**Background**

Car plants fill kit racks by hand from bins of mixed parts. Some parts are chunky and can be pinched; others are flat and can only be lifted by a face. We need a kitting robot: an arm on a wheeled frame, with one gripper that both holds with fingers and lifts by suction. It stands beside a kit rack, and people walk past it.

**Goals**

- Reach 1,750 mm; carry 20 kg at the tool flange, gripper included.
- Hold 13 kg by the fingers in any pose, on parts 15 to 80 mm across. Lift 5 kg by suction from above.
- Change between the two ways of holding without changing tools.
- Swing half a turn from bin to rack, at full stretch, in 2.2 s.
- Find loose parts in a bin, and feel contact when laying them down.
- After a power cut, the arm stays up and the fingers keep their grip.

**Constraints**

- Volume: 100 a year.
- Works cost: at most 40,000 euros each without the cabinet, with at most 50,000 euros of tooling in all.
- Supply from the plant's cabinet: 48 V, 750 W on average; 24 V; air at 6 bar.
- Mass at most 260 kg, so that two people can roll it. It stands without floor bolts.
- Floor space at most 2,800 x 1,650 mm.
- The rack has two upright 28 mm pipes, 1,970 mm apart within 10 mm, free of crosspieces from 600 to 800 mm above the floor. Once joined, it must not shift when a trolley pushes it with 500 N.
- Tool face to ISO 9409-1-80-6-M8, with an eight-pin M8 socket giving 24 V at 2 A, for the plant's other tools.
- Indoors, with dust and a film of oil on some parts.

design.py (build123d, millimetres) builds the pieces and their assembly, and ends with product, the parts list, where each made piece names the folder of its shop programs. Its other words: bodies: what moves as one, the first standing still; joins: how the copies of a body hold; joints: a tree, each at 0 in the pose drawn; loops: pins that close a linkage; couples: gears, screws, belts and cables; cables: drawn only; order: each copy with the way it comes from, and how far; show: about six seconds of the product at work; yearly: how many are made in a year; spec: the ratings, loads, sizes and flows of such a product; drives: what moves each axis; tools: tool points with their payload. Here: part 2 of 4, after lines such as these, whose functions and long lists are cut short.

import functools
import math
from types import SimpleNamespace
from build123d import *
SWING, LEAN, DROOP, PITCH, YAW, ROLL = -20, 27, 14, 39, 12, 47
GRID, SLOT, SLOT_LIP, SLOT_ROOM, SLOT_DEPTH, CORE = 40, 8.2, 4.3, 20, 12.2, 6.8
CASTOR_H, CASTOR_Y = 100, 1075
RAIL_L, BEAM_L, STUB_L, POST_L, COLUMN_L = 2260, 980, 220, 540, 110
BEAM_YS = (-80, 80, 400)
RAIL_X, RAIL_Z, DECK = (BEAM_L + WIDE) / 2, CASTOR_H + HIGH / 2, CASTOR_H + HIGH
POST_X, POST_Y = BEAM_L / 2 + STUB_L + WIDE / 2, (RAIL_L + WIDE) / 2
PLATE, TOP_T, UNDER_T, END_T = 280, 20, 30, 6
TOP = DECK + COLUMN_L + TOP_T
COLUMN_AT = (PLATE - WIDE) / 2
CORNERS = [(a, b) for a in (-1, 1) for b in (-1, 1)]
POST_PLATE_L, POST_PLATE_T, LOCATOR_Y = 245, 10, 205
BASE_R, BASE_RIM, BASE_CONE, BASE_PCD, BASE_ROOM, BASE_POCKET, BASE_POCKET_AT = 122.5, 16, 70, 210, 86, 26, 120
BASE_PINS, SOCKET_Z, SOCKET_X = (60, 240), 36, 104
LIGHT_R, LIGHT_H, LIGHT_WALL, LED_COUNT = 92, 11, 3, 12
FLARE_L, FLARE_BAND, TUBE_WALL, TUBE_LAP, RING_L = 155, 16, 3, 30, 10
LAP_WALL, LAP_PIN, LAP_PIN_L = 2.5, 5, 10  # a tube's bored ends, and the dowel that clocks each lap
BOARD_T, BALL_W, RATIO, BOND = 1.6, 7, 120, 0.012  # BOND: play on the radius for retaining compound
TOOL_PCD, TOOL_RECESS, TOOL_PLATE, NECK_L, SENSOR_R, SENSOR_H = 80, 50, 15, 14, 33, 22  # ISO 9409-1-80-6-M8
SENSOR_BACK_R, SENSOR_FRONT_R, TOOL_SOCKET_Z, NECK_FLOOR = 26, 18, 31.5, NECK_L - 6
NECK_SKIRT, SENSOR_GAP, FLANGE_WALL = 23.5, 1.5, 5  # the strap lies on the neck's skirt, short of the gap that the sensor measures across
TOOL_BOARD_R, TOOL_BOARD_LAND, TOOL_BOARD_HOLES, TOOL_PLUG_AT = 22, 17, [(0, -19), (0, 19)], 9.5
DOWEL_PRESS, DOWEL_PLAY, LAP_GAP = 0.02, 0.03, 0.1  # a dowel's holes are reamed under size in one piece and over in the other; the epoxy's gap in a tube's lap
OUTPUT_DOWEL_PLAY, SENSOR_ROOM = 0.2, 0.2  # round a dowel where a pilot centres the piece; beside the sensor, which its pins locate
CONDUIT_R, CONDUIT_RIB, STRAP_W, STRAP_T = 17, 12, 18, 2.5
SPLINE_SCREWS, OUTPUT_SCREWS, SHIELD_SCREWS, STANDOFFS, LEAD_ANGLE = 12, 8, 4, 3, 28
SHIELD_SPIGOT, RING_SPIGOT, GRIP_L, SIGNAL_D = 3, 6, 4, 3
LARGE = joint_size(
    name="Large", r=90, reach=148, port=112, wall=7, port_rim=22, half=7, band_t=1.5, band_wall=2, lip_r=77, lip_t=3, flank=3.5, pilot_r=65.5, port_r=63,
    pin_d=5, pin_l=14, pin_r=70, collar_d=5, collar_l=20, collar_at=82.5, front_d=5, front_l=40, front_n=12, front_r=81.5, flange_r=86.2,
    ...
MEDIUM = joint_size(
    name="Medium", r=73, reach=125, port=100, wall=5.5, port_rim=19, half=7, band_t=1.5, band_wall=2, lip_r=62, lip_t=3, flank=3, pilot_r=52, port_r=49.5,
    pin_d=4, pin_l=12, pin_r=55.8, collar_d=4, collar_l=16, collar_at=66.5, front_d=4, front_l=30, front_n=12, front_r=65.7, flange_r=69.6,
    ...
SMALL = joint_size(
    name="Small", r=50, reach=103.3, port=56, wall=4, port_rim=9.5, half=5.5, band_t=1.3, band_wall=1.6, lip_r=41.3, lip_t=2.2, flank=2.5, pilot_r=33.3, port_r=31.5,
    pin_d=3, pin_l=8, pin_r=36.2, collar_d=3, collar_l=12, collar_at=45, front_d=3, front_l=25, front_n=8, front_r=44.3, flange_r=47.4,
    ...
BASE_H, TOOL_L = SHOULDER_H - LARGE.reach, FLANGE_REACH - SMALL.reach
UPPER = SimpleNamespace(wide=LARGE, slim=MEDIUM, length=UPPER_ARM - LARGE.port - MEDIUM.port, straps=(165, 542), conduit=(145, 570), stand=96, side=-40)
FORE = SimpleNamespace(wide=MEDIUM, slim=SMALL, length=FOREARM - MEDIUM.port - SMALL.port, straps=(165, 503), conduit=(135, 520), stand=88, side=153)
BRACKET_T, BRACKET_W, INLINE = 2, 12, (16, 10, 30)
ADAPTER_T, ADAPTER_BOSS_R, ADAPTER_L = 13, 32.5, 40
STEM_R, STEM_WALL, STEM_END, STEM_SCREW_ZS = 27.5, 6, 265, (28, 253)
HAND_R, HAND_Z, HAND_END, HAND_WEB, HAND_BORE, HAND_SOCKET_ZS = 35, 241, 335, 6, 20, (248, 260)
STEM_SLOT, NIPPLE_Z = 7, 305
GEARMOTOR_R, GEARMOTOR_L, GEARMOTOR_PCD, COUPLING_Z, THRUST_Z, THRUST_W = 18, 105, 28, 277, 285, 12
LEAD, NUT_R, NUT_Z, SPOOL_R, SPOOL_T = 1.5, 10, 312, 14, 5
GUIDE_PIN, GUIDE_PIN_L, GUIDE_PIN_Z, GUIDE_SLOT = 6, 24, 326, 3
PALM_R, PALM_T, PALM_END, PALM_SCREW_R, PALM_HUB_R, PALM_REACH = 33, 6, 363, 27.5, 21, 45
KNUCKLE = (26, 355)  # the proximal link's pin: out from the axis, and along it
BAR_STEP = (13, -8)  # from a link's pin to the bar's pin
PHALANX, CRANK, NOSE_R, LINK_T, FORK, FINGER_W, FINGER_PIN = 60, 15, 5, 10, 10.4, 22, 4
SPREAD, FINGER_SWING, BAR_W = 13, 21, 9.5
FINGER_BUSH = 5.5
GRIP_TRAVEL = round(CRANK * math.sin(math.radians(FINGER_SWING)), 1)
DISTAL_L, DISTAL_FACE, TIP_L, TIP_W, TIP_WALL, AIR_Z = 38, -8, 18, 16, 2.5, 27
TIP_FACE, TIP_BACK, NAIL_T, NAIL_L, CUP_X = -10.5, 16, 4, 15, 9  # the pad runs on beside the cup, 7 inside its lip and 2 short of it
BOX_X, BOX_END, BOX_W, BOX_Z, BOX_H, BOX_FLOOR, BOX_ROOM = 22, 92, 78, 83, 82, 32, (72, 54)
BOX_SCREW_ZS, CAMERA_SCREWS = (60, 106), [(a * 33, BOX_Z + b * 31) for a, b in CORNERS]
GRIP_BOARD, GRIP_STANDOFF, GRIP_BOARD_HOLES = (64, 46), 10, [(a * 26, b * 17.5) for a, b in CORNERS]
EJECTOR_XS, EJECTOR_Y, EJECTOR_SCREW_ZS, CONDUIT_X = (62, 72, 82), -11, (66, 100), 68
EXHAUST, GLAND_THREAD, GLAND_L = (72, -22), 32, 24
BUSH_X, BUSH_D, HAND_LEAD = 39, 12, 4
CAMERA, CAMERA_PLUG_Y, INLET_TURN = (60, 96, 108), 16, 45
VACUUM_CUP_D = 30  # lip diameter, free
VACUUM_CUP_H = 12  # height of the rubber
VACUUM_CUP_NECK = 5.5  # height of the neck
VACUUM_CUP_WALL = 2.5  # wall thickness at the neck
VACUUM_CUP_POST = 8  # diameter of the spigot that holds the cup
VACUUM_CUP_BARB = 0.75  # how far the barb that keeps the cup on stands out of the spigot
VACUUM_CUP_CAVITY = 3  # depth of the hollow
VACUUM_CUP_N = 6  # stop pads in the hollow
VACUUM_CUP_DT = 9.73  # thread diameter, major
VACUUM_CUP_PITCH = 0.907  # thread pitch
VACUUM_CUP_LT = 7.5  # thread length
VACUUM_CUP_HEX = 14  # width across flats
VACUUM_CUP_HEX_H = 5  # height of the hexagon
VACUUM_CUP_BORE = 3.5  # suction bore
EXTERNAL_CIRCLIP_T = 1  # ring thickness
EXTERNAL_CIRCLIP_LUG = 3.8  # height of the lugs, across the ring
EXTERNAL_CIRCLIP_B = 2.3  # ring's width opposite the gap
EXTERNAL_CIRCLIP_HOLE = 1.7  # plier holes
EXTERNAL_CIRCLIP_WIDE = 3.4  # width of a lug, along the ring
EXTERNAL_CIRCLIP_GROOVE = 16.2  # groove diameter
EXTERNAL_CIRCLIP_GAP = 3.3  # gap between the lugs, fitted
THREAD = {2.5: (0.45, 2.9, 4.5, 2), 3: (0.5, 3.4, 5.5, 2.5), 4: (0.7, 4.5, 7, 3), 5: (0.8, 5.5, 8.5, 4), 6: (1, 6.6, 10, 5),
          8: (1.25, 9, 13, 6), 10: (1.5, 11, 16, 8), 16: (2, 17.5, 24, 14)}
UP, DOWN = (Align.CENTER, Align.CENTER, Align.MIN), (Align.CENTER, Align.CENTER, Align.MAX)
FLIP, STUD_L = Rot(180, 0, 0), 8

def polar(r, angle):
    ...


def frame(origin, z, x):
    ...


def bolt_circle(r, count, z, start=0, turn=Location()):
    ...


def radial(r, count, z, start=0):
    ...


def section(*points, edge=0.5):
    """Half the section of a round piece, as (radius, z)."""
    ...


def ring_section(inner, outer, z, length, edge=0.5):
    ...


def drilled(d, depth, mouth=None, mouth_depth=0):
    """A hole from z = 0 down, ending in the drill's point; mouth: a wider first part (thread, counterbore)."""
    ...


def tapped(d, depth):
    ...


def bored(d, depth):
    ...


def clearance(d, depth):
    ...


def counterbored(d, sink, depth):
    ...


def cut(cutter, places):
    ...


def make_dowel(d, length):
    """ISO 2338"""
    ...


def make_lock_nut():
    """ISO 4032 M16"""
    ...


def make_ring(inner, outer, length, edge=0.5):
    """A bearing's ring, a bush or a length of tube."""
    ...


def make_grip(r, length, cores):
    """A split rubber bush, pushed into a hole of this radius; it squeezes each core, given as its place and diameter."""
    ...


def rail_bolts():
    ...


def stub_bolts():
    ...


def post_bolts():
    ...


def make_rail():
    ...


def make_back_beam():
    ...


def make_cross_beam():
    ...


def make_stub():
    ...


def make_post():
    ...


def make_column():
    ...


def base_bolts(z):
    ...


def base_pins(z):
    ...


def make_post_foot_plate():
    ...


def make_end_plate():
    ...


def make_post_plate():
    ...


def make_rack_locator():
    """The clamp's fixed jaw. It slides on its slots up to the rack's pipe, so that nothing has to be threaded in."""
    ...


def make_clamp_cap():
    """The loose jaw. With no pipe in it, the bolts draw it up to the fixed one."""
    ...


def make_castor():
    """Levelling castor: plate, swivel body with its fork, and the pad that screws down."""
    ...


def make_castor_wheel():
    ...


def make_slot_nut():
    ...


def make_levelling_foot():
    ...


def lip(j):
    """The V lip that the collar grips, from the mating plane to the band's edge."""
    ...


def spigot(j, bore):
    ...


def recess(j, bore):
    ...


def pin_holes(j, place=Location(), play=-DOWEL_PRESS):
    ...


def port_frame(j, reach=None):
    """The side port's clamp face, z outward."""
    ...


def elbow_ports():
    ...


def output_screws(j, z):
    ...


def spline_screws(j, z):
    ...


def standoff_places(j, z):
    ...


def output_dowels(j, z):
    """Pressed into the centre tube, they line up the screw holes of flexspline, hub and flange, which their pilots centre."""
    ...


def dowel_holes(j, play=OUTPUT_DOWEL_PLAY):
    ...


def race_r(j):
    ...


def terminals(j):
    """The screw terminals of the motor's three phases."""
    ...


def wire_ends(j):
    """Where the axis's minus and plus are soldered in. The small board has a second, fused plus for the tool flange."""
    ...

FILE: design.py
def make_drive_board(j):
    with BuildPart() as board:
        with BuildSketch():
            Circle(j.board_r)
            with Locations((-j.board_flat, 0)):
                Rectangle(j.board_r, 2 * j.board_r, align=(Align.MAX, Align.CENTER), mode=Mode.SUBTRACT)
            Circle(j.liner_r, mode=Mode.SUBTRACT)
            with Locations(*standoff_places(j, 0), *[Pos(x, y) for x, y in terminals(j)]):
                Circle(1.6, mode=Mode.SUBTRACT)
            with Locations(*wire_ends(j)):
                Circle(j.wire_hole / 2, mode=Mode.SUBTRACT)
            with Locations(Rot(0, 0, LEAD_ANGLE) * Pos(j.lead_at - j.lead_way / 2 - 1, 0)):
                RectangleRounded(j.board_r, 3 * j.lead_way + 5, 2, align=(Align.MIN, Align.CENTER), mode=Mode.SUBTRACT)  # for the motor's and the brake's leads
        extrude(amount=BOARD_T)
    return board.part


# ---------------------------------------------------------------- its bought parts
def make_circular_spline(j):
    """Its chamfers hold the O-rings that keep the grease in. 242 teeth on the flexspline's 240, drawn smooth"""
    bore, c = j.pitch_r + 0.1, 1.4 * j.cord
    with BuildPart() as spline:
        revolve(section((bore, j.spline_z), (j.spline_r - c, j.spline_z), (j.spline_r, j.spline_z + c), (j.spline_r, j.spline_end - c), (j.spline_r - c, j.spline_end), (bore, j.spline_end)), Axis.Z)
        add(cut(clearance(j.spline_d, j.spline_w), spline_screws(j, j.spline_z)), mode=Mode.SUBTRACT)
    return spline.part


def make_spline_seal(j):
    with BuildPart() as seal:
        Torus(j.spline_r - 0.41 * j.cord, j.cord / 2)
    return seal.part


def make_flexspline(j):
    r, t = j.pitch_r - 0.3, j.pitch_r / 40
    with BuildPart() as cup:
        revolve(section((j.boss_bore, j.cup_z), (j.boss_r, j.cup_z), (j.boss_r, j.cup_z + t / 2), (r - 4 * t, j.cup_z + t / 2), (r - t / 2, j.cup_z + 4 * t), (r - t / 2, j.spline_z - t), (r, j.spline_z), (r, j.spline_end),
                        (r - 1.5 * t, j.spline_end), (r - 1.5 * t, j.cup_z + 4.5 * t), (r - 4.5 * t, j.cup_z + 1.5 * t), (j.boss_r, j.cup_z + 1.5 * t), (j.boss_r, j.tube_z), (j.boss_bore, j.tube_z)), Axis.Z)
        add(cut(clearance(j.output_d, j.boss_t), output_screws(j, j.cup_z)) + dowel_holes(j), mode=Mode.SUBTRACT)
    return cup.part


def make_wave_generator(j):
    outer, track, ball = j.pitch_r * 0.9625 - 0.5, 0.82 * j.pitch_r, 0.06 * j.pitch_r
    with BuildPart() as cam:
        revolve(ring_section(j.shaft_r - 1, outer, j.spline_z, j.spline_w), Axis.Z)
        revolve(ring_section(track - ball, track + ball, j.spline_z, j.spline_w / 2, 0), Axis.Z, mode=Mode.SUBTRACT)  # between the thin bearing's races
        with Locations(*bolt_circle(track, 23, j.spline_z + j.spline_w / 2)):
            Cylinder(0.9 * ball, j.spline_w / 2)
    return cam.part


def make_stator(j):
    with BuildPart() as stator:
        revolve(ring_section(j.gap_r, j.stator_r, j.stack_z, j.stack), Axis.Z)
        with Locations(*bolt_circle(j.gap_r, j.slots, j.stack_z)):
            Box(2.4, 1.2, j.stack, align=UP, mode=Mode.SUBTRACT)
    return stator.part


def make_windings(j):
    inner, outer = j.gap_r + 1.3, j.coil_r - 1
    with BuildPart() as windings:
        for z in (j.stack_z - j.winding, j.stack_end):
            revolve(ring_section(inner, outer, z, j.winding, 1.2), Axis.Z)
        for z in (j.stack_z - j.winding, j.stack_end + j.winding):
            with Locations(*bolt_circle((inner + outer) / 2, j.slots, z)):
                Box(outer - inner + 2, 1, 1.5 * j.winding, mode=Mode.SUBTRACT)  # between the coils
    return windings.part


def make_rotor(j):
    with BuildPart() as rotor:
        revolve(ring_section(j.rotor_bore, j.gap_r - 0.6, j.stack_z - 1, j.stack + 2), Axis.Z)
        with Locations(*bolt_circle(j.gap_r - 0.6, j.poles, j.stack_z - 1)):
            Box(5, 0.5, j.stack + 2, align=UP, mode=Mode.SUBTRACT)  # between the magnets
    return rotor.part


def make_brake(j):
    """Coil, springs and pressure plate in a flat case with three ears; drawn released"""
    bore, lining, z = j.shaft_r + 2.5, j.brake_r - 3, j.brake_z
    with BuildPart() as brake:
        revolve(section((bore, z), (j.brake_r, z), (j.brake_r, z + j.brake_t), (bore, z + j.brake_t), (bore, z + 5), (lining, z + 5), (lining, z + 2), (bore, z + 2)), Axis.Z)
        with BuildSketch(Plane.XY.offset(z)):
            with PolarLocations((j.brake_r + j.standoff_at + 1.5) / 2, STANDOFFS):
                Rectangle(j.standoff_at - j.brake_r + 5.5, 9)
            with PolarLocations(j.standoff_at, STANDOFFS):
                Circle(THREAD[3][1] / 2, mode=Mode.SUBTRACT)
        extrude(amount=3)
    return brake.part


def make_brake_disc(j):
    hub, lining, z = j.shaft_r + 2, j.brake_r - 3.5, j.brake_z
    with BuildPart() as disc:
        revolve(section((j.shaft_r - 1, z + 1), (hub, z + 1), (hub, z + 2.15), (lining, z + 2.15), (lining, z + 4.85), (hub, z + 4.85), (hub, j.disc_end), (j.shaft_r - 1, j.disc_end)), Axis.Z)
    return disc.part


def make_motor_encoder_ring(j):
    """Its hub reaches down into the brake and stops on the brake disc's hub."""
    bore, hub, z, track = j.shaft_r - 0.96, j.shaft_r + 1.5, j.brake_z + j.brake_t + 0.8, j.motor_track
    with BuildPart() as ring:
        revolve(section((bore, j.disc_end), (hub, j.disc_end), (hub, z), (track + 2.5, z), (track + 2.5, j.ring_end), (track - 2.5, j.ring_end), (track - 2.5, j.shaft_end), (bore, j.shaft_end), edge=0.3), Axis.Z)
    return ring.part


def make_output_encoder_ring(j):
    """Its spigot stands in the centre tube, and its back lies on the tube's end."""
    start, spigot_r, rim = j.tube_end - RING_SPIGOT, j.tube_bore - 0.02, j.output_track + 2.5
    with BuildPart() as ring:
        revolve(section((j.liner_r, start), (spigot_r, start), (spigot_r, j.tube_end), (rim, j.tube_end), (rim, j.ring_end), (j.liner_r, j.ring_end), edge=0.3), Axis.Z)
    return ring.part


@functools.cache
def make_read_head():
    with BuildPart() as head:
        Box(5, 8, 2.5, align=DOWN)
    return head.part


def make_shaft_seal(j):
    z, inner, outer = j.retainer_z, j.journal_r - 0.2, j.seal_r + 0.04
    with BuildPart() as seal:
        revolve(section((inner + 0.7, z), (outer, z), (outer, z + j.seal_w), (j.seal_r - 1.5, z + j.seal_w), (j.seal_r - 1.5, z + 1.5), (inner + 1.6, z + 1.5), (inner + 1.6, z + j.seal_w - 0.6),
                        (inner, z + j.seal_w - 0.6), (inner, z + j.seal_w - 1.6), edge=0.3), Axis.Z)
    return seal.part


def make_v_ring(j):
    """Stretched over the centre tube; its lip bears on the rotor's front end and keeps the grease from brake and encoders."""
    c, bore, z, tip = j.v_ring, j.tube_r - 0.3, j.v_ring_z, j.spline_z + 0.2
    with BuildPart() as ring:
        revolve(section((bore, z), (j.tube_r + c, z), (j.tube_r + c, z + 0.7 * c), (j.tube_r + 0.35 * c, z + 0.8 * c), (j.tube_r + 1.3 * c, tip - 0.7), (j.tube_r + 1.2 * c, tip), (bore, z + c), edge=0), Axis.Z)
    return ring.part


def liner_l(j):
    return math.floor(j.tube_end - RING_SPIGOT - j.recess_z)


def make_liner(j):
    """The harness twists in it, clear of the steel's edges."""
    return make_ring(j.liner_r, j.tube_bore - 0.05, liner_l(j), 0.3)


def cores(j):
    """The harness is three loose cores, so that it winds instead of twisting: place and diameter of plus, minus and the signal cable."""
    return [(polar(j.core_at, angle), d) for angle, d in ((-30, j.harness), (-150, j.harness), (90, SIGNAL_D))]


def make_harness_grip(j):
    """One at each end of the centre tube keeps the twist from plugs and solder joints."""
    return make_grip(j.liner_r, GRIP_L, cores(j))


# ================================================================ base, tubes and tool flange
def base_socket():
    return frame((SOCKET_X, 0, SOCKET_Z), (1, 0, 0), (0, 1, 0))


def light_lead():
    return frame((LARGE.lip_r + 0.4, 0, BASE_CONE + 4), (1, 0, 0), (0, 1, 0))


def make_base():
    j = LARGE
    top = [(r, BASE_H - z) for r, z in (recess(j, j.port_r) + lip(j))[::-1]]
    with BuildPart() as base:
        revolve(section((BASE_ROOM, 0), (BASE_R, 0), (BASE_R, BASE_RIM), (BASE_R - 3, BASE_RIM + 3), (LIGHT_R, BASE_CONE), (j.lip_r + 0.4, BASE_CONE), (j.lip_r + 0.4, BASE_H - j.half), *top,
                        (j.port_r, BASE_CONE - 4), (BASE_ROOM, 40)), Axis.Z)
        with Locations(*bolt_circle(BASE_POCKET_AT, 6, BASE_RIM, 30)):
            Cylinder(BASE_POCKET, BASE_H, align=UP, mode=Mode.SUBTRACT)
        add(cut(clearance(10, BASE_RIM), base_bolts(BASE_RIM)) + cut(drilled(8.05, 12), [pin * FLIP for pin in base_pins(0)]), mode=Mode.SUBTRACT)
        add(pin_holes(j, Pos(0, 0, BASE_H) * FLIP), mode=Mode.SUBTRACT)
        with Locations(base_socket()):
            Cylinder(15, 20, align=UP, mode=Mode.SUBTRACT)
            add(drilled(18.5, 30, 20, 14), mode=Mode.SUBTRACT)  # M20 x 1.5
        with Locations(light_lead()):
            add(drilled(5, 16), mode=Mode.SUBTRACT)
    return base.part


def make_light_ring():
    inner, wall = LARGE.lip_r + 0.5, LIGHT_R - LIGHT_WALL
    with BuildPart() as ring:
        revolve(section((wall, 0), (LIGHT_R, 0), (LIGHT_R, LIGHT_H - 2), (LARGE.r, LIGHT_H), (inner, LIGHT_H), (inner, LIGHT_H - LIGHT_WALL), (wall, LIGHT_H - LIGHT_WALL)), Axis.Z)
    return ring.part


def make_light_board():
    with BuildPart() as board:
        with BuildSketch():
            Circle(LIGHT_R - LIGHT_WALL - 0.5)
            Circle(LARGE.lip_r + 1, mode=Mode.SUBTRACT)
        extrude(amount=BOARD_T)
    return board.part


def far_end(t):
    return Pos(0, 0, t.length) * Rot(0, 180, 0)


def lap_pins(t):
    """Under the conduit. They set the two clamp faces' pins in line while the epoxy cures."""
    return [radial(t.slim.r, 1, z, t.side)[0] for z in (t.straps[0], t.length - RING_L - TUBE_LAP / 2)]


def make_flare(t):
    """The tube's wide end, bonded into it under the first strap"""
    j, r, lap, bore = t.wide, t.slim.r, t.slim.r - LAP_WALL - LAP_GAP, t.slim.r - TUBE_WALL - 3
    start, knee = j.half + FLARE_BAND, FLARE_L - 45
    with BuildPart() as flare:
        with BuildSketch(Plane.XZ):
            with BuildLine():
                Polyline((r, FLARE_L), (lap, FLARE_L), (lap, FLARE_L + TUBE_LAP - 1), (lap - 0.6, FLARE_L + TUBE_LAP), (bore, FLARE_L + TUBE_LAP), (bore, FLARE_L - 6),
                         (r - 2.5, knee), (j.r - 4, start), (j.r - 4, start - 7), (j.port_r, j.half + 5), *spigot(j, j.port_r), *lip(j), (j.r - 0.5, j.half), (j.r, j.half + 0.5), (j.r, start), (r + 3, knee))
                RadiusArc((r + 3, knee), (r, FLARE_L), 340)
            make_face()
        revolve(axis=Axis.Z)
        add([*pin_holes(j, play=0.05), lap_pins(t)[0] * bored(LAP_PIN + DOWEL_PLAY, LAP_PIN_L)], mode=Mode.SUBTRACT)
    return flare.part


def make_tube(t):
    r, lap, bore, end = t.slim.r, t.slim.r - LAP_WALL, t.slim.r - TUBE_WALL, t.length - RING_L
    seat = [(lap + 0.5, 0), (lap, 0.5), (lap, TUBE_LAP + 1), (bore, TUBE_LAP + 1)]
    with BuildPart() as tube:
        revolve(section((r, FLARE_L), (r, end), *[(x, end - z) for x, z in seat], *[(x, FLARE_L + z) for x, z in seat[::-1]], edge=0), Axis.Z)
        add(cut(bored(LAP_PIN - DOWEL_PRESS, LAP_PIN_L), lap_pins(t)), mode=Mode.SUBTRACT)
    return tube.part


def bracket_screws(j, z):
    return bolt_circle(j.port_r + 4.5, 2, z, 90)


def end_pin(t):
    return far_end(t).inverse() * lap_pins(t)[1]


def make_tube_end(t):
    j, lap, bore, end = t.slim, t.slim.r - LAP_WALL - LAP_GAP, t.slim.r - TUBE_WALL - 3, RING_L + TUBE_LAP
    with BuildPart() as ring:
        revolve(section(*spigot(j, j.port_r), *lip(j), (j.r, j.half), (j.r, RING_L), (lap, RING_L), (lap, end), (bore, end), (bore, 2 * RING_L), (j.port_r, 2 * RING_L)), Axis.Z)
        add([*pin_holes(j, play=0.05), *cut(tapped(3, 7.5), bracket_screws(j, 2 * RING_L)), end_pin(t) * bored(LAP_PIN + DOWEL_PLAY, LAP_PIN_L)], mode=Mode.SUBTRACT)
    return ring.part


def make_socket_bracket(j):
    """Holds the harness's socket inside the tube"""
    with BuildPart() as bracket:
        with BuildSketch():
            SlotCenterToCenter(2 * j.port_r + 9, BRACKET_W, rotation=90)
            RectangleRounded(INLINE[0] + 8, INLINE[1] + 10, 3)
            Rectangle(INLINE[0] + 0.3, INLINE[1] + 0.3, mode=Mode.SUBTRACT)
            with Locations(*bracket_screws(j, 0)):
                Circle(THREAD[3][1] / 2, mode=Mode.SUBTRACT)
        extrude(amount=BRACKET_T)
    return bracket.part


@functools.cache
def make_harness_socket():
    w, h, length = INLINE
    with BuildPart() as socket:
        Box(w, h, length)
        Box(w + 4, h + 4, 2, align=DOWN)
        with BuildSketch(Plane.XZ):  # two latches
            for side in (-1, 1):
                Polygon((side * w / 2, BRACKET_T + 0.05), (side * (w / 2 + 0.65), BRACKET_T + 0.05), (side * w / 2, BRACKET_T + 5), align=None)
        extrude(amount=2.5, both=True)
    return socket.part


def sensor_pins(r, z, turn=Location()):
    """The first is round, the second a diamond pin"""
    return bolt_circle(r, 2, z, 30, turn)


def tool_board_screws(z):
    return [Pos(x, y, z) * FLIP for x, y in TOOL_BOARD_HOLES]


def make_flange_neck():
    j, relief = SMALL, NECK_FLOOR + 0.8  # under the board's vias
    with BuildPart() as neck:
        revolve(section((7, relief), (TOOL_BOARD_LAND, relief), (TOOL_BOARD_LAND, NECK_FLOOR), (j.port_r - 0.5, NECK_FLOOR), *recess(j, j.port_r - 0.5), *lip(j), (j.r, j.half), (j.r, NECK_SKIRT),
                        (j.r - FLANGE_WALL, NECK_SKIRT), (j.r - FLANGE_WALL, NECK_L + 2), (SENSOR_R + SENSOR_ROOM, NECK_L + 2), (SENSOR_R + SENSOR_ROOM, NECK_L), (7, NECK_L)), Axis.Z)
        add(pin_holes(j) + cut(clearance(4, 6), bolt_circle(SENSOR_BACK_R, 6, NECK_L)), mode=Mode.SUBTRACT)
        add(cut(bored(4 - DOWEL_PRESS, 6), sensor_pins(SENSOR_BACK_R, NECK_L)) + cut(bored(3, 6), tool_board_screws(NECK_FLOOR)), mode=Mode.SUBTRACT)
    return neck.part


def make_tool_board():
    """Makes the 24 V, 2.5 A of sensor and tool socket from the harness's 48 V, and ends the bus"""
    with BuildPart() as board:
        with BuildSketch():
            Circle(TOOL_BOARD_R)
            Circle(5, mode=Mode.SUBTRACT)
            with Locations(*TOOL_BOARD_HOLES):
                Circle(1.6, mode=Mode.SUBTRACT)
        extrude(amount=BOARD_T)
    return board.part


def make_force_sensor():
    with BuildPart() as sensor:
        revolve(ring_section(6, SENSOR_R, NECK_L, SENSOR_H), Axis.Z)
        revolve(ring_section(SENSOR_R - 3, SENSOR_R, NECK_L + SENSOR_H - 6, 1, 0), Axis.Z, mode=Mode.SUBTRACT)
        add(cut(bored(4, 8), bolt_circle(SENSOR_BACK_R, 6, NECK_L, turn=FLIP) + bolt_circle(SENSOR_FRONT_R, 6, NECK_L + SENSOR_H)), mode=Mode.SUBTRACT)
        add(cut(bored(4.03, 6), sensor_pins(SENSOR_BACK_R, NECK_L, FLIP) + sensor_pins(SENSOR_FRONT_R, NECK_L + SENSOR_H)), mode=Mode.SUBTRACT)
        add(radial(SENSOR_R, 1, TOOL_SOCKET_Z - 5, 90)[0] * bored(5, SENSOR_R - 4), mode=Mode.SUBTRACT)  # way of the tool socket's lead
    return sensor.part


def tool_bolts(z):
    return bolt_circle(TOOL_PCD / 2, 6, z, 30)


def tool_socket():
    return radial(SMALL.r - 0.6, 1, TOOL_SOCKET_Z, 90)[0]


def make_tool_flange():
    r, bore, start, floor = SMALL.r, SMALL.r - FLANGE_WALL, NECK_SKIRT + SENSOR_GAP, TOOL_L - TOOL_PLATE
    with BuildPart() as flange:
        revolve(section((bore, start), (r, start), (r, TOOL_L), (TOOL_RECESS / 2, TOOL_L), (TOOL_RECESS / 2, TOOL_L - 6), (0, TOOL_L - 6), (0, floor), (bore, floor)), Axis.Z)
        add(cut(bored(8, TOOL_PLATE), tool_bolts(TOOL_L) + [Pos(TOOL_PCD / 2, 0, TOOL_L)]), mode=Mode.SUBTRACT)  # six M8, and the standard's 8 H7
        add(cut(bored(4 - DOWEL_PRESS, 10), sensor_pins(SENSOR_FRONT_R, TOOL_L - 6)), mode=Mode.SUBTRACT)
        add(cut(counterbored(4, 4.5, 10), bolt_circle(SENSOR_FRONT_R, 6, TOOL_L - 6)), mode=Mode.SUBTRACT)
        with Locations(tool_socket()):
            Cylinder(6, 2, align=UP, mode=Mode.SUBTRACT)
            add(bored(8, 6), mode=Mode.SUBTRACT)  # M8 x 0.5
    return flange.part


def make_sensor_seal():
    """Soft foam, squeezed by a quarter."""
    return make_ring(SMALL.r - FLANGE_WALL + 0.5, SMALL.r - 0.5, SENSOR_GAP / 0.75, 0)


# ---------------------------------------------------------------- conduit and straps
def make_conduit(t):
    start, end = t.conduit
    ribs = [(CONDUIT_R - dip, start + CONDUIT_RIB * k + z) for k in range((end - start) // CONDUIT_RIB) for dip, z in ((0, 0), (0, 7), (3, 8.5), (3, 10.5))]
    with BuildPart() as conduit:
        revolve(section((CONDUIT_R - 4.5, start), *ribs, (CONDUIT_R - 4.5, ribs[-1][1]), edge=0), Axis.Z)
    return conduit.part


def make_strap(r, stand, loop_r=CONDUIT_R, width=STRAP_W):
    """A band round the limb, with a saddle and a loop for the conduit on +x."""
    with BuildPart() as strap:
        with BuildSketch():
            Circle(r + STRAP_T)
            with Locations((stand, 0)):
                Circle(loop_r + 3)
            Rectangle(stand, 22, align=(Align.MIN, Align.CENTER))
            with Locations(Rot(0, 0, -110) * Pos(r + 2, 0)):
                Rectangle(6, 24)  # buckle
            Circle(r, mode=Mode.SUBTRACT)
            with Locations((stand, 0)):
                Circle(loop_r, mode=Mode.SUBTRACT)
        extrude(amount=width / 2, both=True)
    return strap.part


# ================================================================ gripper
def stem_screws(r, z):
    return radial(r, 4, z, 45)


def spot_faces(r, z):
    return cut(Pos(0, 0, 2) * drilled(THREAD[4][1], 11, 8, 2), stem_screws(r, z))


def stem_pin():
    """The dowels from flange to adapter, stem, box and camera keep the camera's calibration"""
    return Pos(STEM_WALL / 2 - STEM_R, 0, ADAPTER_T)


def box_pin(x):
    return radial(x, 1, BOX_Z)[0]


def camera_pins(x):
    """The first is round, the second a diamond pin"""
    return [frame((x, side * CAMERA_SCREWS[-1][0], BOX_Z), (1, 0, 0), (0, 1, 0)) for side in (-1, 1)]


def make_adapter():
    pilot = TOOL_RECESS / 2 - 0.02
    with BuildPart() as adapter:
        revolve(section((15, -5), (pilot, -5), (pilot, 0), (SMALL.r, 0), (SMALL.r, ADAPTER_T), (ADAPTER_BOSS_R, ADAPTER_T), (ADAPTER_BOSS_R, ADAPTER_L), (STEM_R, ADAPTER_L), (STEM_R, ADAPTER_T), (15, ADAPTER_T)), Axis.Z)
        add(cut(counterbored(8, 8.5, ADAPTER_T), tool_bolts(ADAPTER_T)) + [Pos(TOOL_PCD / 2, 0, 0) * FLIP * drilled(8 - DOWEL_PRESS, 8.5)], mode=Mode.SUBTRACT)
        add(spot_faces(ADAPTER_BOSS_R - 0.5, STEM_SCREW_ZS[0]) + [stem_pin() * drilled(3 - DOWEL_PRESS, 6)], mode=Mode.SUBTRACT)
    return adapter.part


def box_screws(x):
    return [radial(x, 1, z)[0] for z in BOX_SCREW_ZS]


def make_stem():
    with BuildPart() as stem:
        revolve(ring_section(STEM_R - STEM_WALL, STEM_R - 0.02, ADAPTER_T, STEM_END - ADAPTER_T), Axis.Z)
        add(cut(bored(4, STEM_WALL + 1), [place for z in STEM_SCREW_ZS for place in stem_screws(STEM_R, z)]), mode=Mode.SUBTRACT)
        add(cut(bored(5, STEM_WALL + 1), box_screws(STEM_R)), mode=Mode.SUBTRACT)
        add([box_pin(STEM_R) * bored(5 - DOWEL_PRESS, STEM_WALL + 1), stem_pin() * FLIP * drilled(3 + DOWEL_PLAY, 6)], mode=Mode.SUBTRACT)
        with BuildSketch(Plane.YZ.offset(STEM_R)):
            with Locations((0, STEM_END)):
                SlotCenterToCenter(2 * (STEM_END - HAND_SOCKET_ZS[0]), STEM_SLOT, rotation=90)  # it slides over the leads of the hand's sockets
        extrude(amount=-STEM_WALL - 1, mode=Mode.SUBTRACT)
    return stem.part


def gearmotor_screws(z):
    return bolt_circle(GEARMOTOR_PCD / 2, 4, z, 45)


def palm_screws(z):
    return bolt_circle(PALM_SCREW_R, 3, z)


def hand_sockets():
    return [radial(HAND_R - 0.6, 1, z)[0] for z in HAND_SOCKET_ZS]


def grease_way(r):
    return radial(r, 1, NIPPLE_Z, 90)[0]


def make_hand_body():
    web = STEM_END + HAND_WEB
    with BuildPart() as hand:
        revolve(section((STEM_R, HAND_Z), (HAND_R - 2, HAND_Z), (HAND_R, HAND_Z + 3), (HAND_R, HAND_END), (HAND_BORE, HAND_END), (HAND_BORE, THRUST_Z), (HAND_BORE - 2.5, THRUST_Z), (HAND_BORE - 2.5, web),
                        (11, web), (11, STEM_END), (STEM_R, STEM_END)), Axis.Z)
        add(spot_faces(HAND_R - 2, STEM_SCREW_ZS[1]) + cut(clearance(3, HAND_WEB), gearmotor_screws(web)) + cut(tapped(5, 12), palm_screws(HAND_END)), mode=Mode.SUBTRACT)
        add([radial(HAND_R, 1, COUPLING_Z + 2, 90)[0] * bored(6, 19), radial(HAND_R, 1, GUIDE_PIN_Z, 90)[0] * bored(GUIDE_PIN - DOWEL_PRESS, 16)], mode=Mode.SUBTRACT)
        add(grease_way(HAND_R) * drilled(5, 17, 6, 8), mode=Mode.SUBTRACT)
        with Locations(*hand_sockets()):
            Cylinder(5.75, 2, align=UP, mode=Mode.SUBTRACT)
            add(bored(8, 8), mode=Mode.SUBTRACT)  # M8 x 0.5
    return hand.part


def make_grease_nipple():
    """DIN 3405 A"""
    with BuildPart() as nipple:
        with BuildSketch():
            RegularPolygon(3.5, 6, major_radius=False)
        extrude(amount=3)
        Cylinder(3, 6, align=DOWN)
        revolve(section((0, 1.5), (0.8, 1.5), (2.8, 3), (0, 3), edge=0), Axis.Z, mode=Mode.SUBTRACT)
    return nipple.part


def make_gearmotor():
    with BuildPart() as motor:
        revolve(section((0, -GEARMOTOR_L), (GEARMOTOR_R - 1, -GEARMOTOR_L), (GEARMOTOR_R - 1, -42), (GEARMOTOR_R, -42), (GEARMOTOR_R, 0), (10.98, 0), (10.98, 2), (4, 2), (4, -8), (0, -8), edge=0), Axis.Z)
        add(cut(bored(3, 7), gearmotor_screws(0)), mode=Mode.SUBTRACT)
    return motor.part


def make_gearmotor_shaft():
    with BuildPart() as shaft:
        revolve(section((0, -8), (3.5, -8), (3.99, -7.5), (3.99, 17.5), (3.5, 18), (0, 18), edge=0), Axis.Z)
        with Locations((0, 3, 5)):
            Box(8, 2, 14, align=(Align.CENTER, Align.MIN, Align.MIN), mode=Mode.SUBTRACT)  # flat for the set screw
    return shaft.part


def make_lead_screw():
    """M10 x 1.5, which locks itself. It runs in lithium EP2 grease, renewed through the hand's nipple."""
    start, clip = COUPLING_Z - 4, THRUST_Z + THRUST_W
    with BuildPart() as screw:
        revolve(section((0, start), (10.5, start), (10.5, THRUST_Z), (8.506, THRUST_Z), (8.506, clip), (8.1, clip), (8.1, clip + 1.1), (8.506, clip + 1.1), (8.506, clip + 3), (3.9, clip + 3), (3.9, clip + 6),
                        (5, clip + 7.1), (5, HAND_END - 2.2), (3.8, HAND_END - 1), (0, HAND_END - 1), edge=0), Axis.Z)
        add([Pos(0, 0, start) * FLIP * drilled(8, 12), radial(10.5, 1, COUPLING_Z + 2, 90)[0] * bored(4, 8)], mode=Mode.SUBTRACT)
    return screw.part


def make_set_screw():
    """ISO 4026"""
    with BuildPart() as screw:
        revolve(section((0, -6), (1.25, -6), (2, -5.25), (2, 0), (0, 0), edge=0), Axis.Z)
        with BuildSketch():
            RegularPolygon(1, 6, major_radius=False)
        extrude(amount=-2.5, mode=Mode.SUBTRACT)
    return screw.part

def make_external_circlip_ring():
    inner = EXTERNAL_CIRCLIP_GROOVE / 2  # it sits on the groove's floor
    across = EXTERNAL_CIRCLIP_GAP / 2 + EXTERNAL_CIRCLIP_WIDE / 2  # from the middle to a plier hole
    with BuildPart() as ring:
        with BuildSketch() as flat:
            with Locations((0, 0.2 * EXTERNAL_CIRCLIP_B)):
                Circle(inner + 0.8 * EXTERNAL_CIRCLIP_B)  # off centre: the ring thins towards its lugs
            with Locations((-across, -0.6 * inner), (across, -0.6 * inner)):
                Rectangle(EXTERNAL_CIRCLIP_WIDE, inner + EXTERNAL_CIRCLIP_LUG, align=(Align.CENTER, Align.MAX))
            Circle(inner + EXTERNAL_CIRCLIP_LUG, mode=Mode.INTERSECT)
            Circle(inner, mode=Mode.SUBTRACT)
            Rectangle(EXTERNAL_CIRCLIP_GAP, inner + 2 * EXTERNAL_CIRCLIP_LUG, align=(Align.CENTER, Align.MAX), mode=Mode.SUBTRACT)
            fillet(flat.vertices(), 0.15 * EXTERNAL_CIRCLIP_B)
            down = math.sqrt((inner + EXTERNAL_CIRCLIP_LUG - EXTERNAL_CIRCLIP_HOLE) ** 2 - across**2)
            with Locations((-across, -down), (across, -down)):
                Circle(EXTERNAL_CIRCLIP_HOLE / 2, mode=Mode.SUBTRACT)  # for the pliers
        extrude(amount=EXTERNAL_CIRCLIP_T)
    return ring.part


def make_guide_sleeve():
    start = THRUST_Z + THRUST_W
    with BuildPart() as sleeve:
        revolve(section((HAND_BORE - 3, start), (HAND_BORE - 0.02, start), (HAND_BORE - 0.02, HAND_END - 2), (NUT_R, HAND_END - 2), (NUT_R, start + 5), (HAND_BORE - 3, start + 5)), Axis.Z)
        add([radial(HAND_BORE, 1, GUIDE_PIN_Z, 90)[0] * bored(GUIDE_PIN + 0.05, 11), grease_way(HAND_BORE) * bored(3, 11)], mode=Mode.SUBTRACT)
    return sleeve.part


def make_push_nut():
    """Nut, push rod and the spool that works the three fingers."""
    low, high = KNUCKLE[1] - NOSE_R - 0.04, KNUCKLE[1] + NOSE_R + 0.04
    with BuildPart() as nut:
        revolve(section((0, NUT_Z), (NUT_R - 0.03, NUT_Z), (NUT_R - 0.03, low - 3), (SPOOL_R, low - 3), (SPOOL_R, low), (5, low), (5, high), (SPOOL_R, high), (SPOOL_R, high + SPOOL_T), (0, high + SPOOL_T), edge=0), Axis.Z)
        add(Pos(0, 0, NUT_Z) * FLIP * tapped(10, 30), mode=Mode.SUBTRACT)
        with BuildSketch(Plane.XZ.offset(-NUT_R + GUIDE_SLOT)):
            with Locations((0, GUIDE_PIN_Z)):
                SlotCenterToCenter(2 * GRIP_TRAVEL, GUIDE_PIN + 0.08, rotation=90)  # its ends are the fingers' stops
        extrude(amount=-4, mode=Mode.SUBTRACT)
    return nut.part


def make_guide_pin():
    """ISO 8735: it is drawn out by its thread."""
    with BuildPart() as pin:
        add(make_dowel(GUIDE_PIN, GUIDE_PIN_L))
        add(Pos(0, 0, GUIDE_PIN_L) * tapped(4, 6), mode=Mode.SUBTRACT)
    return pin.part


def finger_frames():
    return [Rot(0, 0, angle) for angle in (60, 180, 300)]


def pin_at(out, z):
    """A finger pin, which lies along y."""
    return frame((out, -FINGER_W / 2, z), (0, 1, 0), (1, 0, 0))


def palm_pins():
    return [pin_at(*KNUCKLE), pin_at(KNUCKLE[0] + BAR_STEP[0], KNUCKLE[1] + BAR_STEP[1])]


def palm_outline(r):
    """A disc with the three knuckles."""
    with BuildSketch() as outline:
        Circle(r)
        with Locations(*finger_frames()):
            Rectangle(PALM_REACH, FINGER_W, align=(Align.MIN, Align.CENTER))
        fillet(outline.vertices().filter_by(lambda v: math.hypot(v.X, v.Y) < r + 0.1), 4.5)
        fillet(outline.vertices().filter_by(lambda v: math.hypot(v.X, v.Y) > PALM_REACH), 2)
    return outline.sketch


def make_palm():
    floor = HAND_END + PALM_T
    with BuildPart() as palm:
        extrude(Pos(0, 0, HAND_END) * palm_outline(PALM_R), PALM_T)
        extrude(Pos(0, 0, floor) * palm_outline(PALM_HUB_R), PALM_END - floor)
        with Locations((0, 0, HAND_END)):
            Cylinder(HAND_BORE - 0.02, 2, align=DOWN)
        with BuildSketch(Plane.XY.offset(floor)):
            with Locations(*finger_frames()):
                Rectangle(PALM_REACH + 1, FORK, align=(Align.MIN, Align.CENTER))
        extrude(amount=PALM_END, mode=Mode.SUBTRACT)
        with Locations((0, 0, PALM_END)):
            Hole(SPOOL_R + 0.5, PALM_END - HAND_END + 2)
        add(cut(clearance(5, PALM_T), palm_screws(floor)), mode=Mode.SUBTRACT)
        add(cut(FLIP * bored(FINGER_PIN - DOWEL_PRESS, FINGER_W), [finger * pin for finger in finger_frames() for pin in palm_pins()]), mode=Mode.SUBTRACT)
    return palm.part


def make_proximal_link():
    """Drawn flat: x is outward and y along the link. Its crank ends in a round nose that rides in the spool."""
    with BuildPart() as link:
        with BuildSketch() as side:
            with Locations((0, PHALANX / 2)):
                SlotCenterToCenter(PHALANX, 12, rotation=90)
            with Locations(Rot(0, 0, SPREAD)):
                Polygon((0, -5), (0, 5), (-CRANK + 2, 2.6), (-CRANK + 2, -2.6), align=None)
                with Locations((-CRANK, 0)):
                    Circle(NOSE_R)
            fillet(side.vertices().filter_by(lambda v: -CRANK < v.X < 0 and abs(v.Y) < 7 and math.hypot(v.X + 6, v.Y) > 0.1), 2.2)
            with Locations((0, 0), (0, PHALANX)):
                Circle(FINGER_BUSH / 2, mode=Mode.SUBTRACT)
        extrude(amount=LINK_T / 2, both=True)
    return link.part


def make_finger_bar():
    with BuildPart() as bar:
        with BuildSketch():
            with Locations((0, PHALANX / 2)):
                SlotCenterToCenter(PHALANX, BAR_W, rotation=90)
            with Locations((0, 0), (0, PHALANX)):
                Circle(FINGER_BUSH / 2, mode=Mode.SUBTRACT)
        extrude(amount=LINK_T / 2, both=True)
    return bar.part


def make_finger_bush():
    return make_ring(FINGER_PIN / 2 + 0.02, FINGER_BUSH / 2 + 0.02, LINK_T, 0.2)


def air_port():
    return frame((TIP_BACK, 0, AIR_Z), (1, 0, 0), (0, 0, -1)) * Rot(0, 0, INLET_TURN)


def cup_seat():
    return Pos(CUP_X, 0, DISTAL_L + TIP_L)


def tip_outline(wall=0):
    with BuildSketch() as outline:
        with Locations(((TIP_FACE + TIP_BACK) / 2, 0)):
            RectangleRounded(TIP_BACK - TIP_FACE + 2 * wall, TIP_W + 2 * wall, NAIL_T + wall)
    return outline.sketch


def cup_room(z):
    """All of a finger's end but its nail."""
    return Solid.make_box(2 * TIP_BACK, 2 * FINGER_W, NAIL_L, Plane((TIP_FACE + NAIL_T, -FINGER_W, z)))


def make_distal_link():
    """The link and the bar keep it parallel to the stem; air runs through it to the cup, which stands behind the nail."""
    out, down = BAR_STEP
    with BuildPart() as link:
        with BuildSketch(Plane.XZ) as side:
            Polygon((TIP_FACE, DISTAL_L), (TIP_FACE, 19), (DISTAL_FACE, -5), (out - 2, down - 6), (out + 6, down - 3), (out + 6, down + 5), (TIP_BACK, 10), (TIP_BACK, DISTAL_L), align=None)
            fillet(side.vertices().filter_by_position(Axis.Y, -20, 20), 4)
        extrude(amount=FINGER_W / 2, both=True)
        extrude(Pos(0, 0, DISTAL_L) * tip_outline(), TIP_L + NAIL_L)
        add(cup_room(DISTAL_L + TIP_L), mode=Mode.SUBTRACT)
        with Locations((0, 0, 8)):
            Box(60, FORK, 30, align=DOWN, mode=Mode.SUBTRACT)
        add(cut(FLIP * bored(FINGER_PIN - DOWEL_PRESS, FINGER_W), [pin_at(0, 0), pin_at(*BAR_STEP)]), mode=Mode.SUBTRACT)
        add([cup_seat() * hole for hole in (drilled(8.8, VACUUM_CUP_LT + 3.5, VACUUM_CUP_DT, VACUUM_CUP_LT + 1.5), drilled(4.2, DISTAL_L + TIP_L - AIR_Z + 3))], mode=Mode.SUBTRACT)  # G1/8
        add(air_port() * drilled(4.2, TIP_BACK - CUP_X, 5, 5.5), mode=Mode.SUBTRACT)
    return link.part


def make_fingertip():
    """A bonded rubber sleeve, whose pad runs on down the nail."""
    with BuildPart() as tip:
        extrude(tip_outline(TIP_WALL) - tip_outline(), TIP_L + NAIL_L)
        fillet(tip.faces().sort_by(Axis.Z)[-1].outer_wire().edges(), 1.5)
        add(cup_room(TIP_L), mode=Mode.SUBTRACT)
    return tip.part


def make_vacuum_cup_fitting():
    up, down = (Align.CENTER, Align.CENTER, Align.MIN), (Align.CENTER, Align.CENTER, Align.MAX)
    with BuildPart() as fitting:
        with BuildSketch():
            RegularPolygon(VACUUM_CUP_HEX / 2, 6, major_radius=False)
        extrude(amount=-VACUUM_CUP_HEX_H)
        Cylinder(VACUUM_CUP_DT / 2, VACUUM_CUP_LT, align=up)
        chamfer(fitting.faces().sort_by(Axis.Z)[-1].edges(), VACUUM_CUP_PITCH * 0.6)
        Cylinder(VACUUM_CUP_POST / 2, VACUUM_CUP_HEX_H + VACUUM_CUP_NECK, align=down)  # the spigot in the cup's neck
        with Locations((0, 0, -VACUUM_CUP_HEX_H - 0.5 * VACUUM_CUP_NECK)):  # barb that keeps the cup on
            Cone(VACUUM_CUP_POST / 2, VACUUM_CUP_POST / 2 + VACUUM_CUP_BARB, 0.4 * VACUUM_CUP_NECK, align=down)
        Cylinder(VACUUM_CUP_BORE / 2, 100, mode=Mode.SUBTRACT)
    return fitting.part


def make_vacuum_cup_cup():
    top, low, b = -VACUUM_CUP_HEX_H, -VACUUM_CUP_HEX_H - VACUUM_CUP_H, VACUUM_CUP_POST / 2
    roof, lip = low + VACUUM_CUP_CAVITY, max(0.4, VACUUM_CUP_WALL / 4)
    with BuildPart() as cup:
        with BuildSketch(Plane.XZ):
            with BuildLine():
                Polyline((b, top), (b + VACUUM_CUP_WALL, top), (b + VACUUM_CUP_WALL, top - VACUUM_CUP_NECK * 0.8), (VACUUM_CUP_D * 0.36 + 0.5, roof + VACUUM_CUP_WALL * 0.7), (VACUUM_CUP_D / 2, low + lip), (VACUUM_CUP_D / 2, low), (VACUUM_CUP_D * 0.33, roof), (b, roof), close=True)
            make_face()
        revolve(axis=Axis.Z)
        with Locations((0, 0, top - 0.5 * VACUUM_CUP_NECK)):  # snaps over the spigot's barb
            Cone(b, b + VACUUM_CUP_BARB, 0.4 * VACUUM_CUP_NECK, align=(Align.CENTER, Align.CENTER, Align.MAX), mode=Mode.SUBTRACT)
        if VACUUM_CUP_N:  # pads that keep the sheet from being drawn in
            with Locations((0, 0, roof - VACUUM_CUP_CAVITY * 0.2)), PolarLocations(VACUUM_CUP_D * 0.25, VACUUM_CUP_N):
                Box(VACUUM_CUP_D * 0.14, VACUUM_CUP_D * 0.04, VACUUM_CUP_CAVITY * 0.6)
    return cup.part


def make_air_elbow():
    with BuildPart() as elbow:
        Cylinder(2.5, 4, align=DOWN)
        Cylinder(4.5, 15, align=UP)
        with Locations(Pos(0, 0, 10) * Rot(0, 90, 0)):
            Cylinder(5, 16, align=UP)
            Cylinder(3, 16, align=UP, mode=Mode.SUBTRACT)
        with Locations((0, 0, 10)):
            Cylinder(1.2, 14, align=DOWN, mode=Mode.SUBTRACT)
    return elbow.part


def box_frame(x):
    """Looking from the camera at the stem: z is the gripper's x, and x runs along the stem."""
    return frame((x, 0, BOX_Z), (1, 0, 0), (0, 0, 1))


def camera_screws(x):
    return [frame((x, y, z), (-1, 0, 0), (0, 0, 1)) for y, z in CAMERA_SCREWS]


def grip_board_places(x):
    return [box_frame(x) * Pos(*at) for at in GRIP_BOARD_HOLES]


def ejector_screws(y):
    return [frame((EJECTOR_XS[1], y, z), (0, -1, 0), (1, 0, 0)) for z in EJECTOR_SCREW_ZS]


def gland_place():
    return Pos(CONDUIT_X, 0, BOX_Z - BOX_H / 2) * FLIP


def bush_place():
    return Pos(BUSH_X, 0, BOX_Z + BOX_H / 2)


def make_valve_box():
    wall = (BOX_H - BOX_ROOM[0]) / 2
    with BuildPart() as box:
        with BuildSketch(Plane(box_frame(BOX_X))):
            RectangleRounded(BOX_H, BOX_W, 4)
        extrude(amount=BOX_END - BOX_X)
        with BuildSketch(Plane(box_frame(BOX_FLOOR))):
            RectangleRounded(*BOX_ROOM, 8.5)
        extrude(amount=BOX_END, mode=Mode.SUBTRACT)
        Cylinder(STEM_R - 0.02, STEM_END, align=UP, mode=Mode.SUBTRACT)
        add(cut(clearance(5, BOX_END - BOX_X), camera_screws(BOX_X)) + cut(clearance(5, 8), box_screws(BOX_FLOOR)), mode=Mode.SUBTRACT)
        add([box_pin(BOX_FLOOR) * bored(5 + DOWEL_PLAY, 8), *cut(drilled(4 - DOWEL_PRESS, 6), camera_pins(BOX_END)), bush_place() * bored(BUSH_D, wall + 1)], mode=Mode.SUBTRACT)
        add(cut(bored(3, BOX_FLOOR - BOX_X), grip_board_places(BOX_FLOOR)) + cut(clearance(4, 13), ejector_screws(-BOX_W / 2)), mode=Mode.SUBTRACT)
        add([Pos(x, EJECTOR_Y, BOX_Z + BOX_H / 2) * bored(7, wall + 1) for x in EJECTOR_XS] + [Pos(*EXHAUST, BOX_Z + BOX_H / 2) * bored(9, wall + 7)], mode=Mode.SUBTRACT)
        add(gland_place() * bored(GLAND_THREAD, wall + 1), mode=Mode.SUBTRACT)  # M32 x 1.5
    return box.part


def make_conduit_fitting():
    """Its claws hold the conduit by a rib, so that no pull reaches the plugs."""
    bore = CONDUIT_R + 0.3
    with BuildPart() as fitting:
        revolve(section((13, -8), (GLAND_THREAD / 2, -8), (GLAND_THREAD / 2, 0), (bore + 3, 0), (bore + 3, GLAND_L), (bore, GLAND_L), (bore, 6), (13, 6)), Axis.Z)
        with BuildSketch():
            RegularPolygon(bore + 3.2, 6, major_radius=False, rotation=30)
            Circle(bore, mode=Mode.SUBTRACT)
        extrude(amount=6)
    return fitting.part


def hand_leads():
    return [((0, side * (HAND_LEAD / 2 + 0.5)), HAND_LEAD) for side in (-1, 1)]


def make_cable_bush():
    """Grips the gear motor's and its encoder's leads where they leave the box; their plugs pass the bare hole."""
    return make_grip(BUSH_D / 2, 5, hand_leads())


def exhaust_port():
    return Pos(*EXHAUST, BOX_Z + 25)


def make_silencer():
    """Takes the ejector's exhaust out through the box's wall"""
    with BuildPart() as silencer:
        revolve(section((0, -4), (2.5, -4), (2.5, 0), (4, 0), (4, 26), (0, 26)), Axis.Z)
    return silencer.part


def make_gripper_board():
    with BuildPart() as board:
        with BuildSketch():
            RectangleRounded(*GRIP_BOARD, 5)
            with Locations(*GRIP_BOARD_HOLES):
                Circle(1.6, mode=Mode.SUBTRACT)
        extrude(amount=BOARD_T)
    return board.part


def make_ejector():
    with BuildPart() as ejector:
        with Locations((EJECTOR_XS[1], EJECTOR_Y, BOX_Z)):
            Box(31, 2 * EJECTOR_Y + BOX_ROOM[1], 50)
            with Locations((0, EJECTOR_Y + BOX_ROOM[1] / 2 + 4, 0)):
                with GridLocations(10.3, 0, 3, 1):
                    Box(9.5, 8, 36)  # supply and release valves, pressure switches
        with Locations(*[(x, EJECTOR_Y, BOX_Z + 25) for x in EJECTOR_XS]):
            Cylinder(4.6, 6, align=UP)
        add(cut(bored(4, 10), ejector_screws(-BOX_ROOM[1] / 2)) + [exhaust_port() * bored(5, 6)], mode=Mode.SUBTRACT)
    return ejector.part


def make_camera():
    deep, wide, long = CAMERA
    x, top = BOX_END + deep / 2, BOX_Z - BOX_H / 2
    with BuildPart() as camera:
        with BuildSketch(Plane.XY.offset(top)):
            with Locations((x, 0)):
                RectangleRounded(deep, wide, 8)
        extrude(amount=long)
        fillet(camera.edges().group_by(Axis.Z)[-1], 4)
        with BuildSketch(Plane.YZ.offset(BOX_END + deep - 8)):  # guard over the plugs
            with Locations((0, top)):
                RectangleRounded(wide - 18, 64, 18)
                RectangleRounded(wide - 30, 52, 12, mode=Mode.SUBTRACT)
        extrude(amount=6)
        with Locations((x - 6, -CAMERA_PLUG_Y, top), (x - 6, CAMERA_PLUG_Y, top)):
            Cylinder(7, 14, align=DOWN)
        with Locations((x, -30, top + long), (x, 0, top + long), (x, 30, top + long)):
            Hole(10, 2)  # two lenses and the projector
        with Locations((x, -wide / 2, top + long / 2), (x, wide / 2, top + long / 2)):
            Box(deep - 24, 3, long - 34, mode=Mode.SUBTRACT)
        with Locations((BOX_END + deep, 0, top + long / 2 + 10)):
            with GridLocations(0, 11, 1, 7):
                Box(5, 5, long - 44, mode=Mode.SUBTRACT)  # cooling ribs
        add(cut(bored(5, 12), camera_screws(BOX_END)) + cut(FLIP * bored(4 + DOWEL_PLAY, 6), camera_pins(BOX_END)), mode=Mode.SUBTRACT)
    return camera.part


SIZES = {j.name: j for j in (LARGE, MEDIUM, SMALL)}


# ================================================================ where everything stands
def onto_port(face, j):
    """A housing whose side port is clamped to this face."""
    return face * port_frame(j).inverse()


BASE_AT = Pos(0, 0, TOP)
FACE_1 = BASE_AT * Pos(0, 0, BASE_H)
DRIVE_1 = FACE_1 * Rot(0, 0, SWING - 90)
FACE_2 = DRIVE_1 * port_frame(LARGE)
DRIVE_2 = FACE_2 * Rot(0, 0, 90 + LEAN)
UPPER.at = DRIVE_2 * port_frame(LARGE)
DRIVE_3 = onto_port(UPPER.at * far_end(UPPER), MEDIUM)
ELBOW_AT = DRIVE_3 * Rot(0, 0, 90 - LEAN - DROOP) * FLIP
FACE_3 = ELBOW_AT * elbow_ports()[0]
FORE.at = ELBOW_AT * elbow_ports()[1]
DRIVE_4 = onto_port(FORE.at * far_end(FORE), SMALL)
FACE_4 = DRIVE_4 * Rot(0, 0, 270 - DROOP - PITCH)
DRIVE_5 = onto_port(FACE_4, SMALL)
FACE_5 = DRIVE_5 * Rot(0, 0, 180 + YAW)
DRIVE_6 = onto_port(FACE_5, SMALL)
FACE_6 = DRIVE_6 * Rot(0, 0, ROLL)
NECK_AT = FACE_6 * FLIP
TOOL_AT = NECK_AT * Pos(0, 0, TOOL_L)


def axis(name, j, drive, face, case, output, shell, parent, travel=(-360, 360)):
    """drive and case: the place and the link of the housing; face and output: those of the output flange."""
    return SimpleNamespace(name=name, j=j, drive=drive, face=face, case=case, output=output, shell=shell, parent=parent, travel=travel, rotor=name + " rotor")


FOLD = 90 - LEAN - DROOP  # between upper arm and forearm; the elbow's nominal 360 degrees each way end where its own links meet
AXES = [axis("base", LARGE, DRIVE_1, FACE_1, "shoulder link", "frame", "Large", "frame"),
        axis("shoulder", LARGE, DRIVE_2, FACE_2, "upper arm", "shoulder link", "Large", "shoulder link"),
        axis("elbow", MEDIUM, DRIVE_3, FACE_3, "upper arm", "forearm", "Medium", "upper arm", (5 - FOLD, 355 - FOLD)),
        axis("wrist 1", SMALL, DRIVE_4, FACE_4, "forearm", "wrist 1 link", "Wrist", "forearm"),
        axis("wrist 2", SMALL, DRIVE_5, FACE_5, "wrist 1 link", "wrist 2 link", "Wrist", "wrist 1 link"),
        axis("wrist 3", SMALL, DRIVE_6, FACE_6, "wrist 2 link", "tool", "End", "wrist 2 link")]
CLAMPS = [(LARGE, FACE_1), (LARGE, FACE_2), (LARGE, UPPER.at), (MEDIUM, UPPER.at * far_end(UPPER)), (MEDIUM, FACE_3), (MEDIUM, FORE.at),
          (SMALL, FORE.at * far_end(FORE)), (SMALL, FACE_4), (SMALL, FACE_5), (SMALL, FACE_6)]


def housed(j, piece, places=(Location(),)):
    return [a.drive * place * piece for a in AXES if a.j is j for place in places]


def driven(j, piece, places=(Location(),)):
    return [a.face * place * piece for a in AXES if a.j is j for place in places]


def clamped(j, piece, places=(Location(),)):
    return [face * place * piece for size, face in CLAMPS if size is j for place in places]


def shelled(shell, piece, place=Location()):
    return [a.drive * place * piece for a in AXES if a.shell == shell]


def bearing_rings(j):
    return make_ring(j.bearing_ri, race_r(j) - 1, j.bearing_w, 0.6), make_ring(race_r(j) + 1, j.bearing_ro, j.bearing_w, 0.6)


def ball_rings(j):
    return make_ring(j.shaft_r, j.shaft_r + 1.9, BALL_W, 0.3), make_ring(j.ball_r - 3.6, j.ball_r, BALL_W, 0.3)


def bearing_place(j):
    return [Pos(0, 0, j.bearing_z)]


def ball_places(j):
    return [Pos(0, 0, j.front_ball), Pos(0, 0, j.rear_ball)]


def head_places(j):
    """Two opposite heads read the output ring: their mean leaves out how far the load tilts it aside."""
    return [Pos(x, 0, j.board_z) for x in (-j.output_track, j.output_track, -j.motor_track)]


def spline_seal_places(j):
    return [Pos(0, 0, j.spline_z + 0.41 * j.cord), Pos(0, 0, j.spline_end - 0.41 * j.cord)]


def dowel_places(j):
    return [place * FLIP for place in output_dowels(j, j.hub_z - 3.5)]


def grip_places(j):
    return [Pos(0, 0, j.recess_z) * Rot(0, 180, 0), Pos(0, 0, j.board_z + BOARD_T)]


def pin_places(j):
    return bolt_circle(j.pin_r, 2, -j.pin_l / 2)


def tube_end_at(t):
    return t.at * far_end(t)


def conduit_at(t):
    return t.at * Rot(0, 0, t.side)


PAIR, HALVES = [Location(), Rot(0, 0, 180)], [Rot(0, 0, 90), Rot(0, 0, 270)]
RAILS = [frame((side * RAIL_X, 0, RAIL_Z), (0, 1, 0), (side, 0, 0)) for side in (-1, 1)]
BEAMS = [frame((0, y, RAIL_Z), (math.copysign(1, y), 0, 0), (0, math.copysign(1, y), 0)) for y in BEAM_YS]
STUBS = [frame(((BEAM_L + STUB_L) / 2, side * POST_Y, RAIL_Z), (1, 0, 0), (0, side, 0)) for side in (-1, 1)]
POSTS = [Pos(POST_X, side * POST_Y, CASTOR_H + POST_L / 2) for side in (-1, 1)]
POST_TOPS = [post * Pos(0, 0, POST_L / 2) * turn for post, turn in zip(POSTS, PAIR)]
LOCATORS = [top * Pos(0, LOCATOR_Y, POST_PLATE_T) for top in POST_TOPS]
COLUMNS = [Pos(a * COLUMN_AT, b * COLUMN_AT, DECK + COLUMN_L / 2) * Rot(0, 0, math.degrees(math.atan2(b, a)) - 45) for a, b in CORNERS]
END_PLATES = [stub * Pos(0, 0, -STUB_L / 2) * FLIP for stub in STUBS] + [RAILS[0] * turn * Pos(0, 0, RAIL_L / 2) for turn in (FLIP, Location())]
CASTORS = [Pos(a * RAIL_X, b * CASTOR_Y, CASTOR_H) for a, b in CORNERS]
UNDER_AT = Pos(0, 0, CASTOR_H) * FLIP * Pos(0, 0, UNDER_T)
POST_FEET = [Pos(POST_X, side * POST_Y, CASTOR_H) * FLIP * Pos(0, 0, TOP_T) for side in (-1, 1)]
FEET = [Location()] + [Pos(POST_X, side * POST_Y) for side in (-1, 1)]
SINK = Pos(0, 0, -SLOT_DEPTH)
LONG_BOLTS = [place * SINK for places in ([rail * p for rail in RAILS for p in rail_bolts()], [stub * p for stub in STUBS for p in stub_bolts()], [post * p for post in POSTS for p in post_bolts()]) for place in places]
FINGERS = [TOOL_AT * finger for finger in finger_frames()]
FLAT = Rot(0, SPREAD, 0) * Rot(90, 0, 0)  # a link drawn flat, stood up and spread
DISTAL_AT = Pos(KNUCKLE[0], 0, KNUCKLE[1]) * Pos(*polar(PHALANX, SPREAD)[1:], 0, polar(PHALANX, SPREAD)[0])
FINGER_PINS = palm_pins() + [DISTAL_AT * pin_at(0, 0), DISTAL_AT * pin_at(*BAR_STEP)]
SENSOR_PINS = [sensor_pins(SENSOR_BACK_R, NECK_L), sensor_pins(SENSOR_FRONT_R, NECK_L + SENSOR_H, FLIP)]
TOOL_BOARD_AT, GRIP_BOARD_X = NECK_AT * Pos(0, 0, NECK_FLOOR) * FLIP, BOX_FLOOR + GRIP_STANDOFF
GUIDE_AT, GUIDE_STAND = DRIVE_5 * Pos(0, 0, 14) * Rot(0, 0, -35), 78
TOOL_STRAP_AT, TOOL_STAND = NECK_AT * Pos(0, 0, NECK_L + 2), 72

if __name__ == "__main__":
    L, M, S = LARGE, MEDIUM, SMALL
    rail, cross_beam, stub, post, column, end_plate = make_rail(), make_cross_beam(), make_stub(), make_post(), make_column(), make_end_plate()
    post_plate, locator, clamp_cap, castor, wheel, slot_nut = make_post_plate(), make_rack_locator(), make_clamp_cap(), make_castor(), make_castor_wheel(), make_slot_nut()
    proximal, bar, distal, fingertip, cup, air_elbow = make_proximal_link(), make_finger_bar(), make_distal_link(), make_fingertip(), make_vacuum_cup_cup(), make_air_elbow()
    cup_fitting = make_vacuum_cup_fitting()
    levelling_foot, lock_nut, post_foot_plate = make_levelling_foot(), make_lock_nut(), make_post_foot_plate()
    upper_strap, fore_strap = make_strap(M.r, UPPER.stand), make_strap(S.r, FORE.stand)
    assembly = Compound(children=[
        *[place * rail for place in RAILS],  # Rail
        *[place * cross_beam for place in BEAMS[:2]],  # Cross beam
        BEAMS[2] * make_back_beam(),  # Back beam-1
        *[place * stub for place in STUBS],  # Stub
        *[place * post for place in POSTS],  # Post
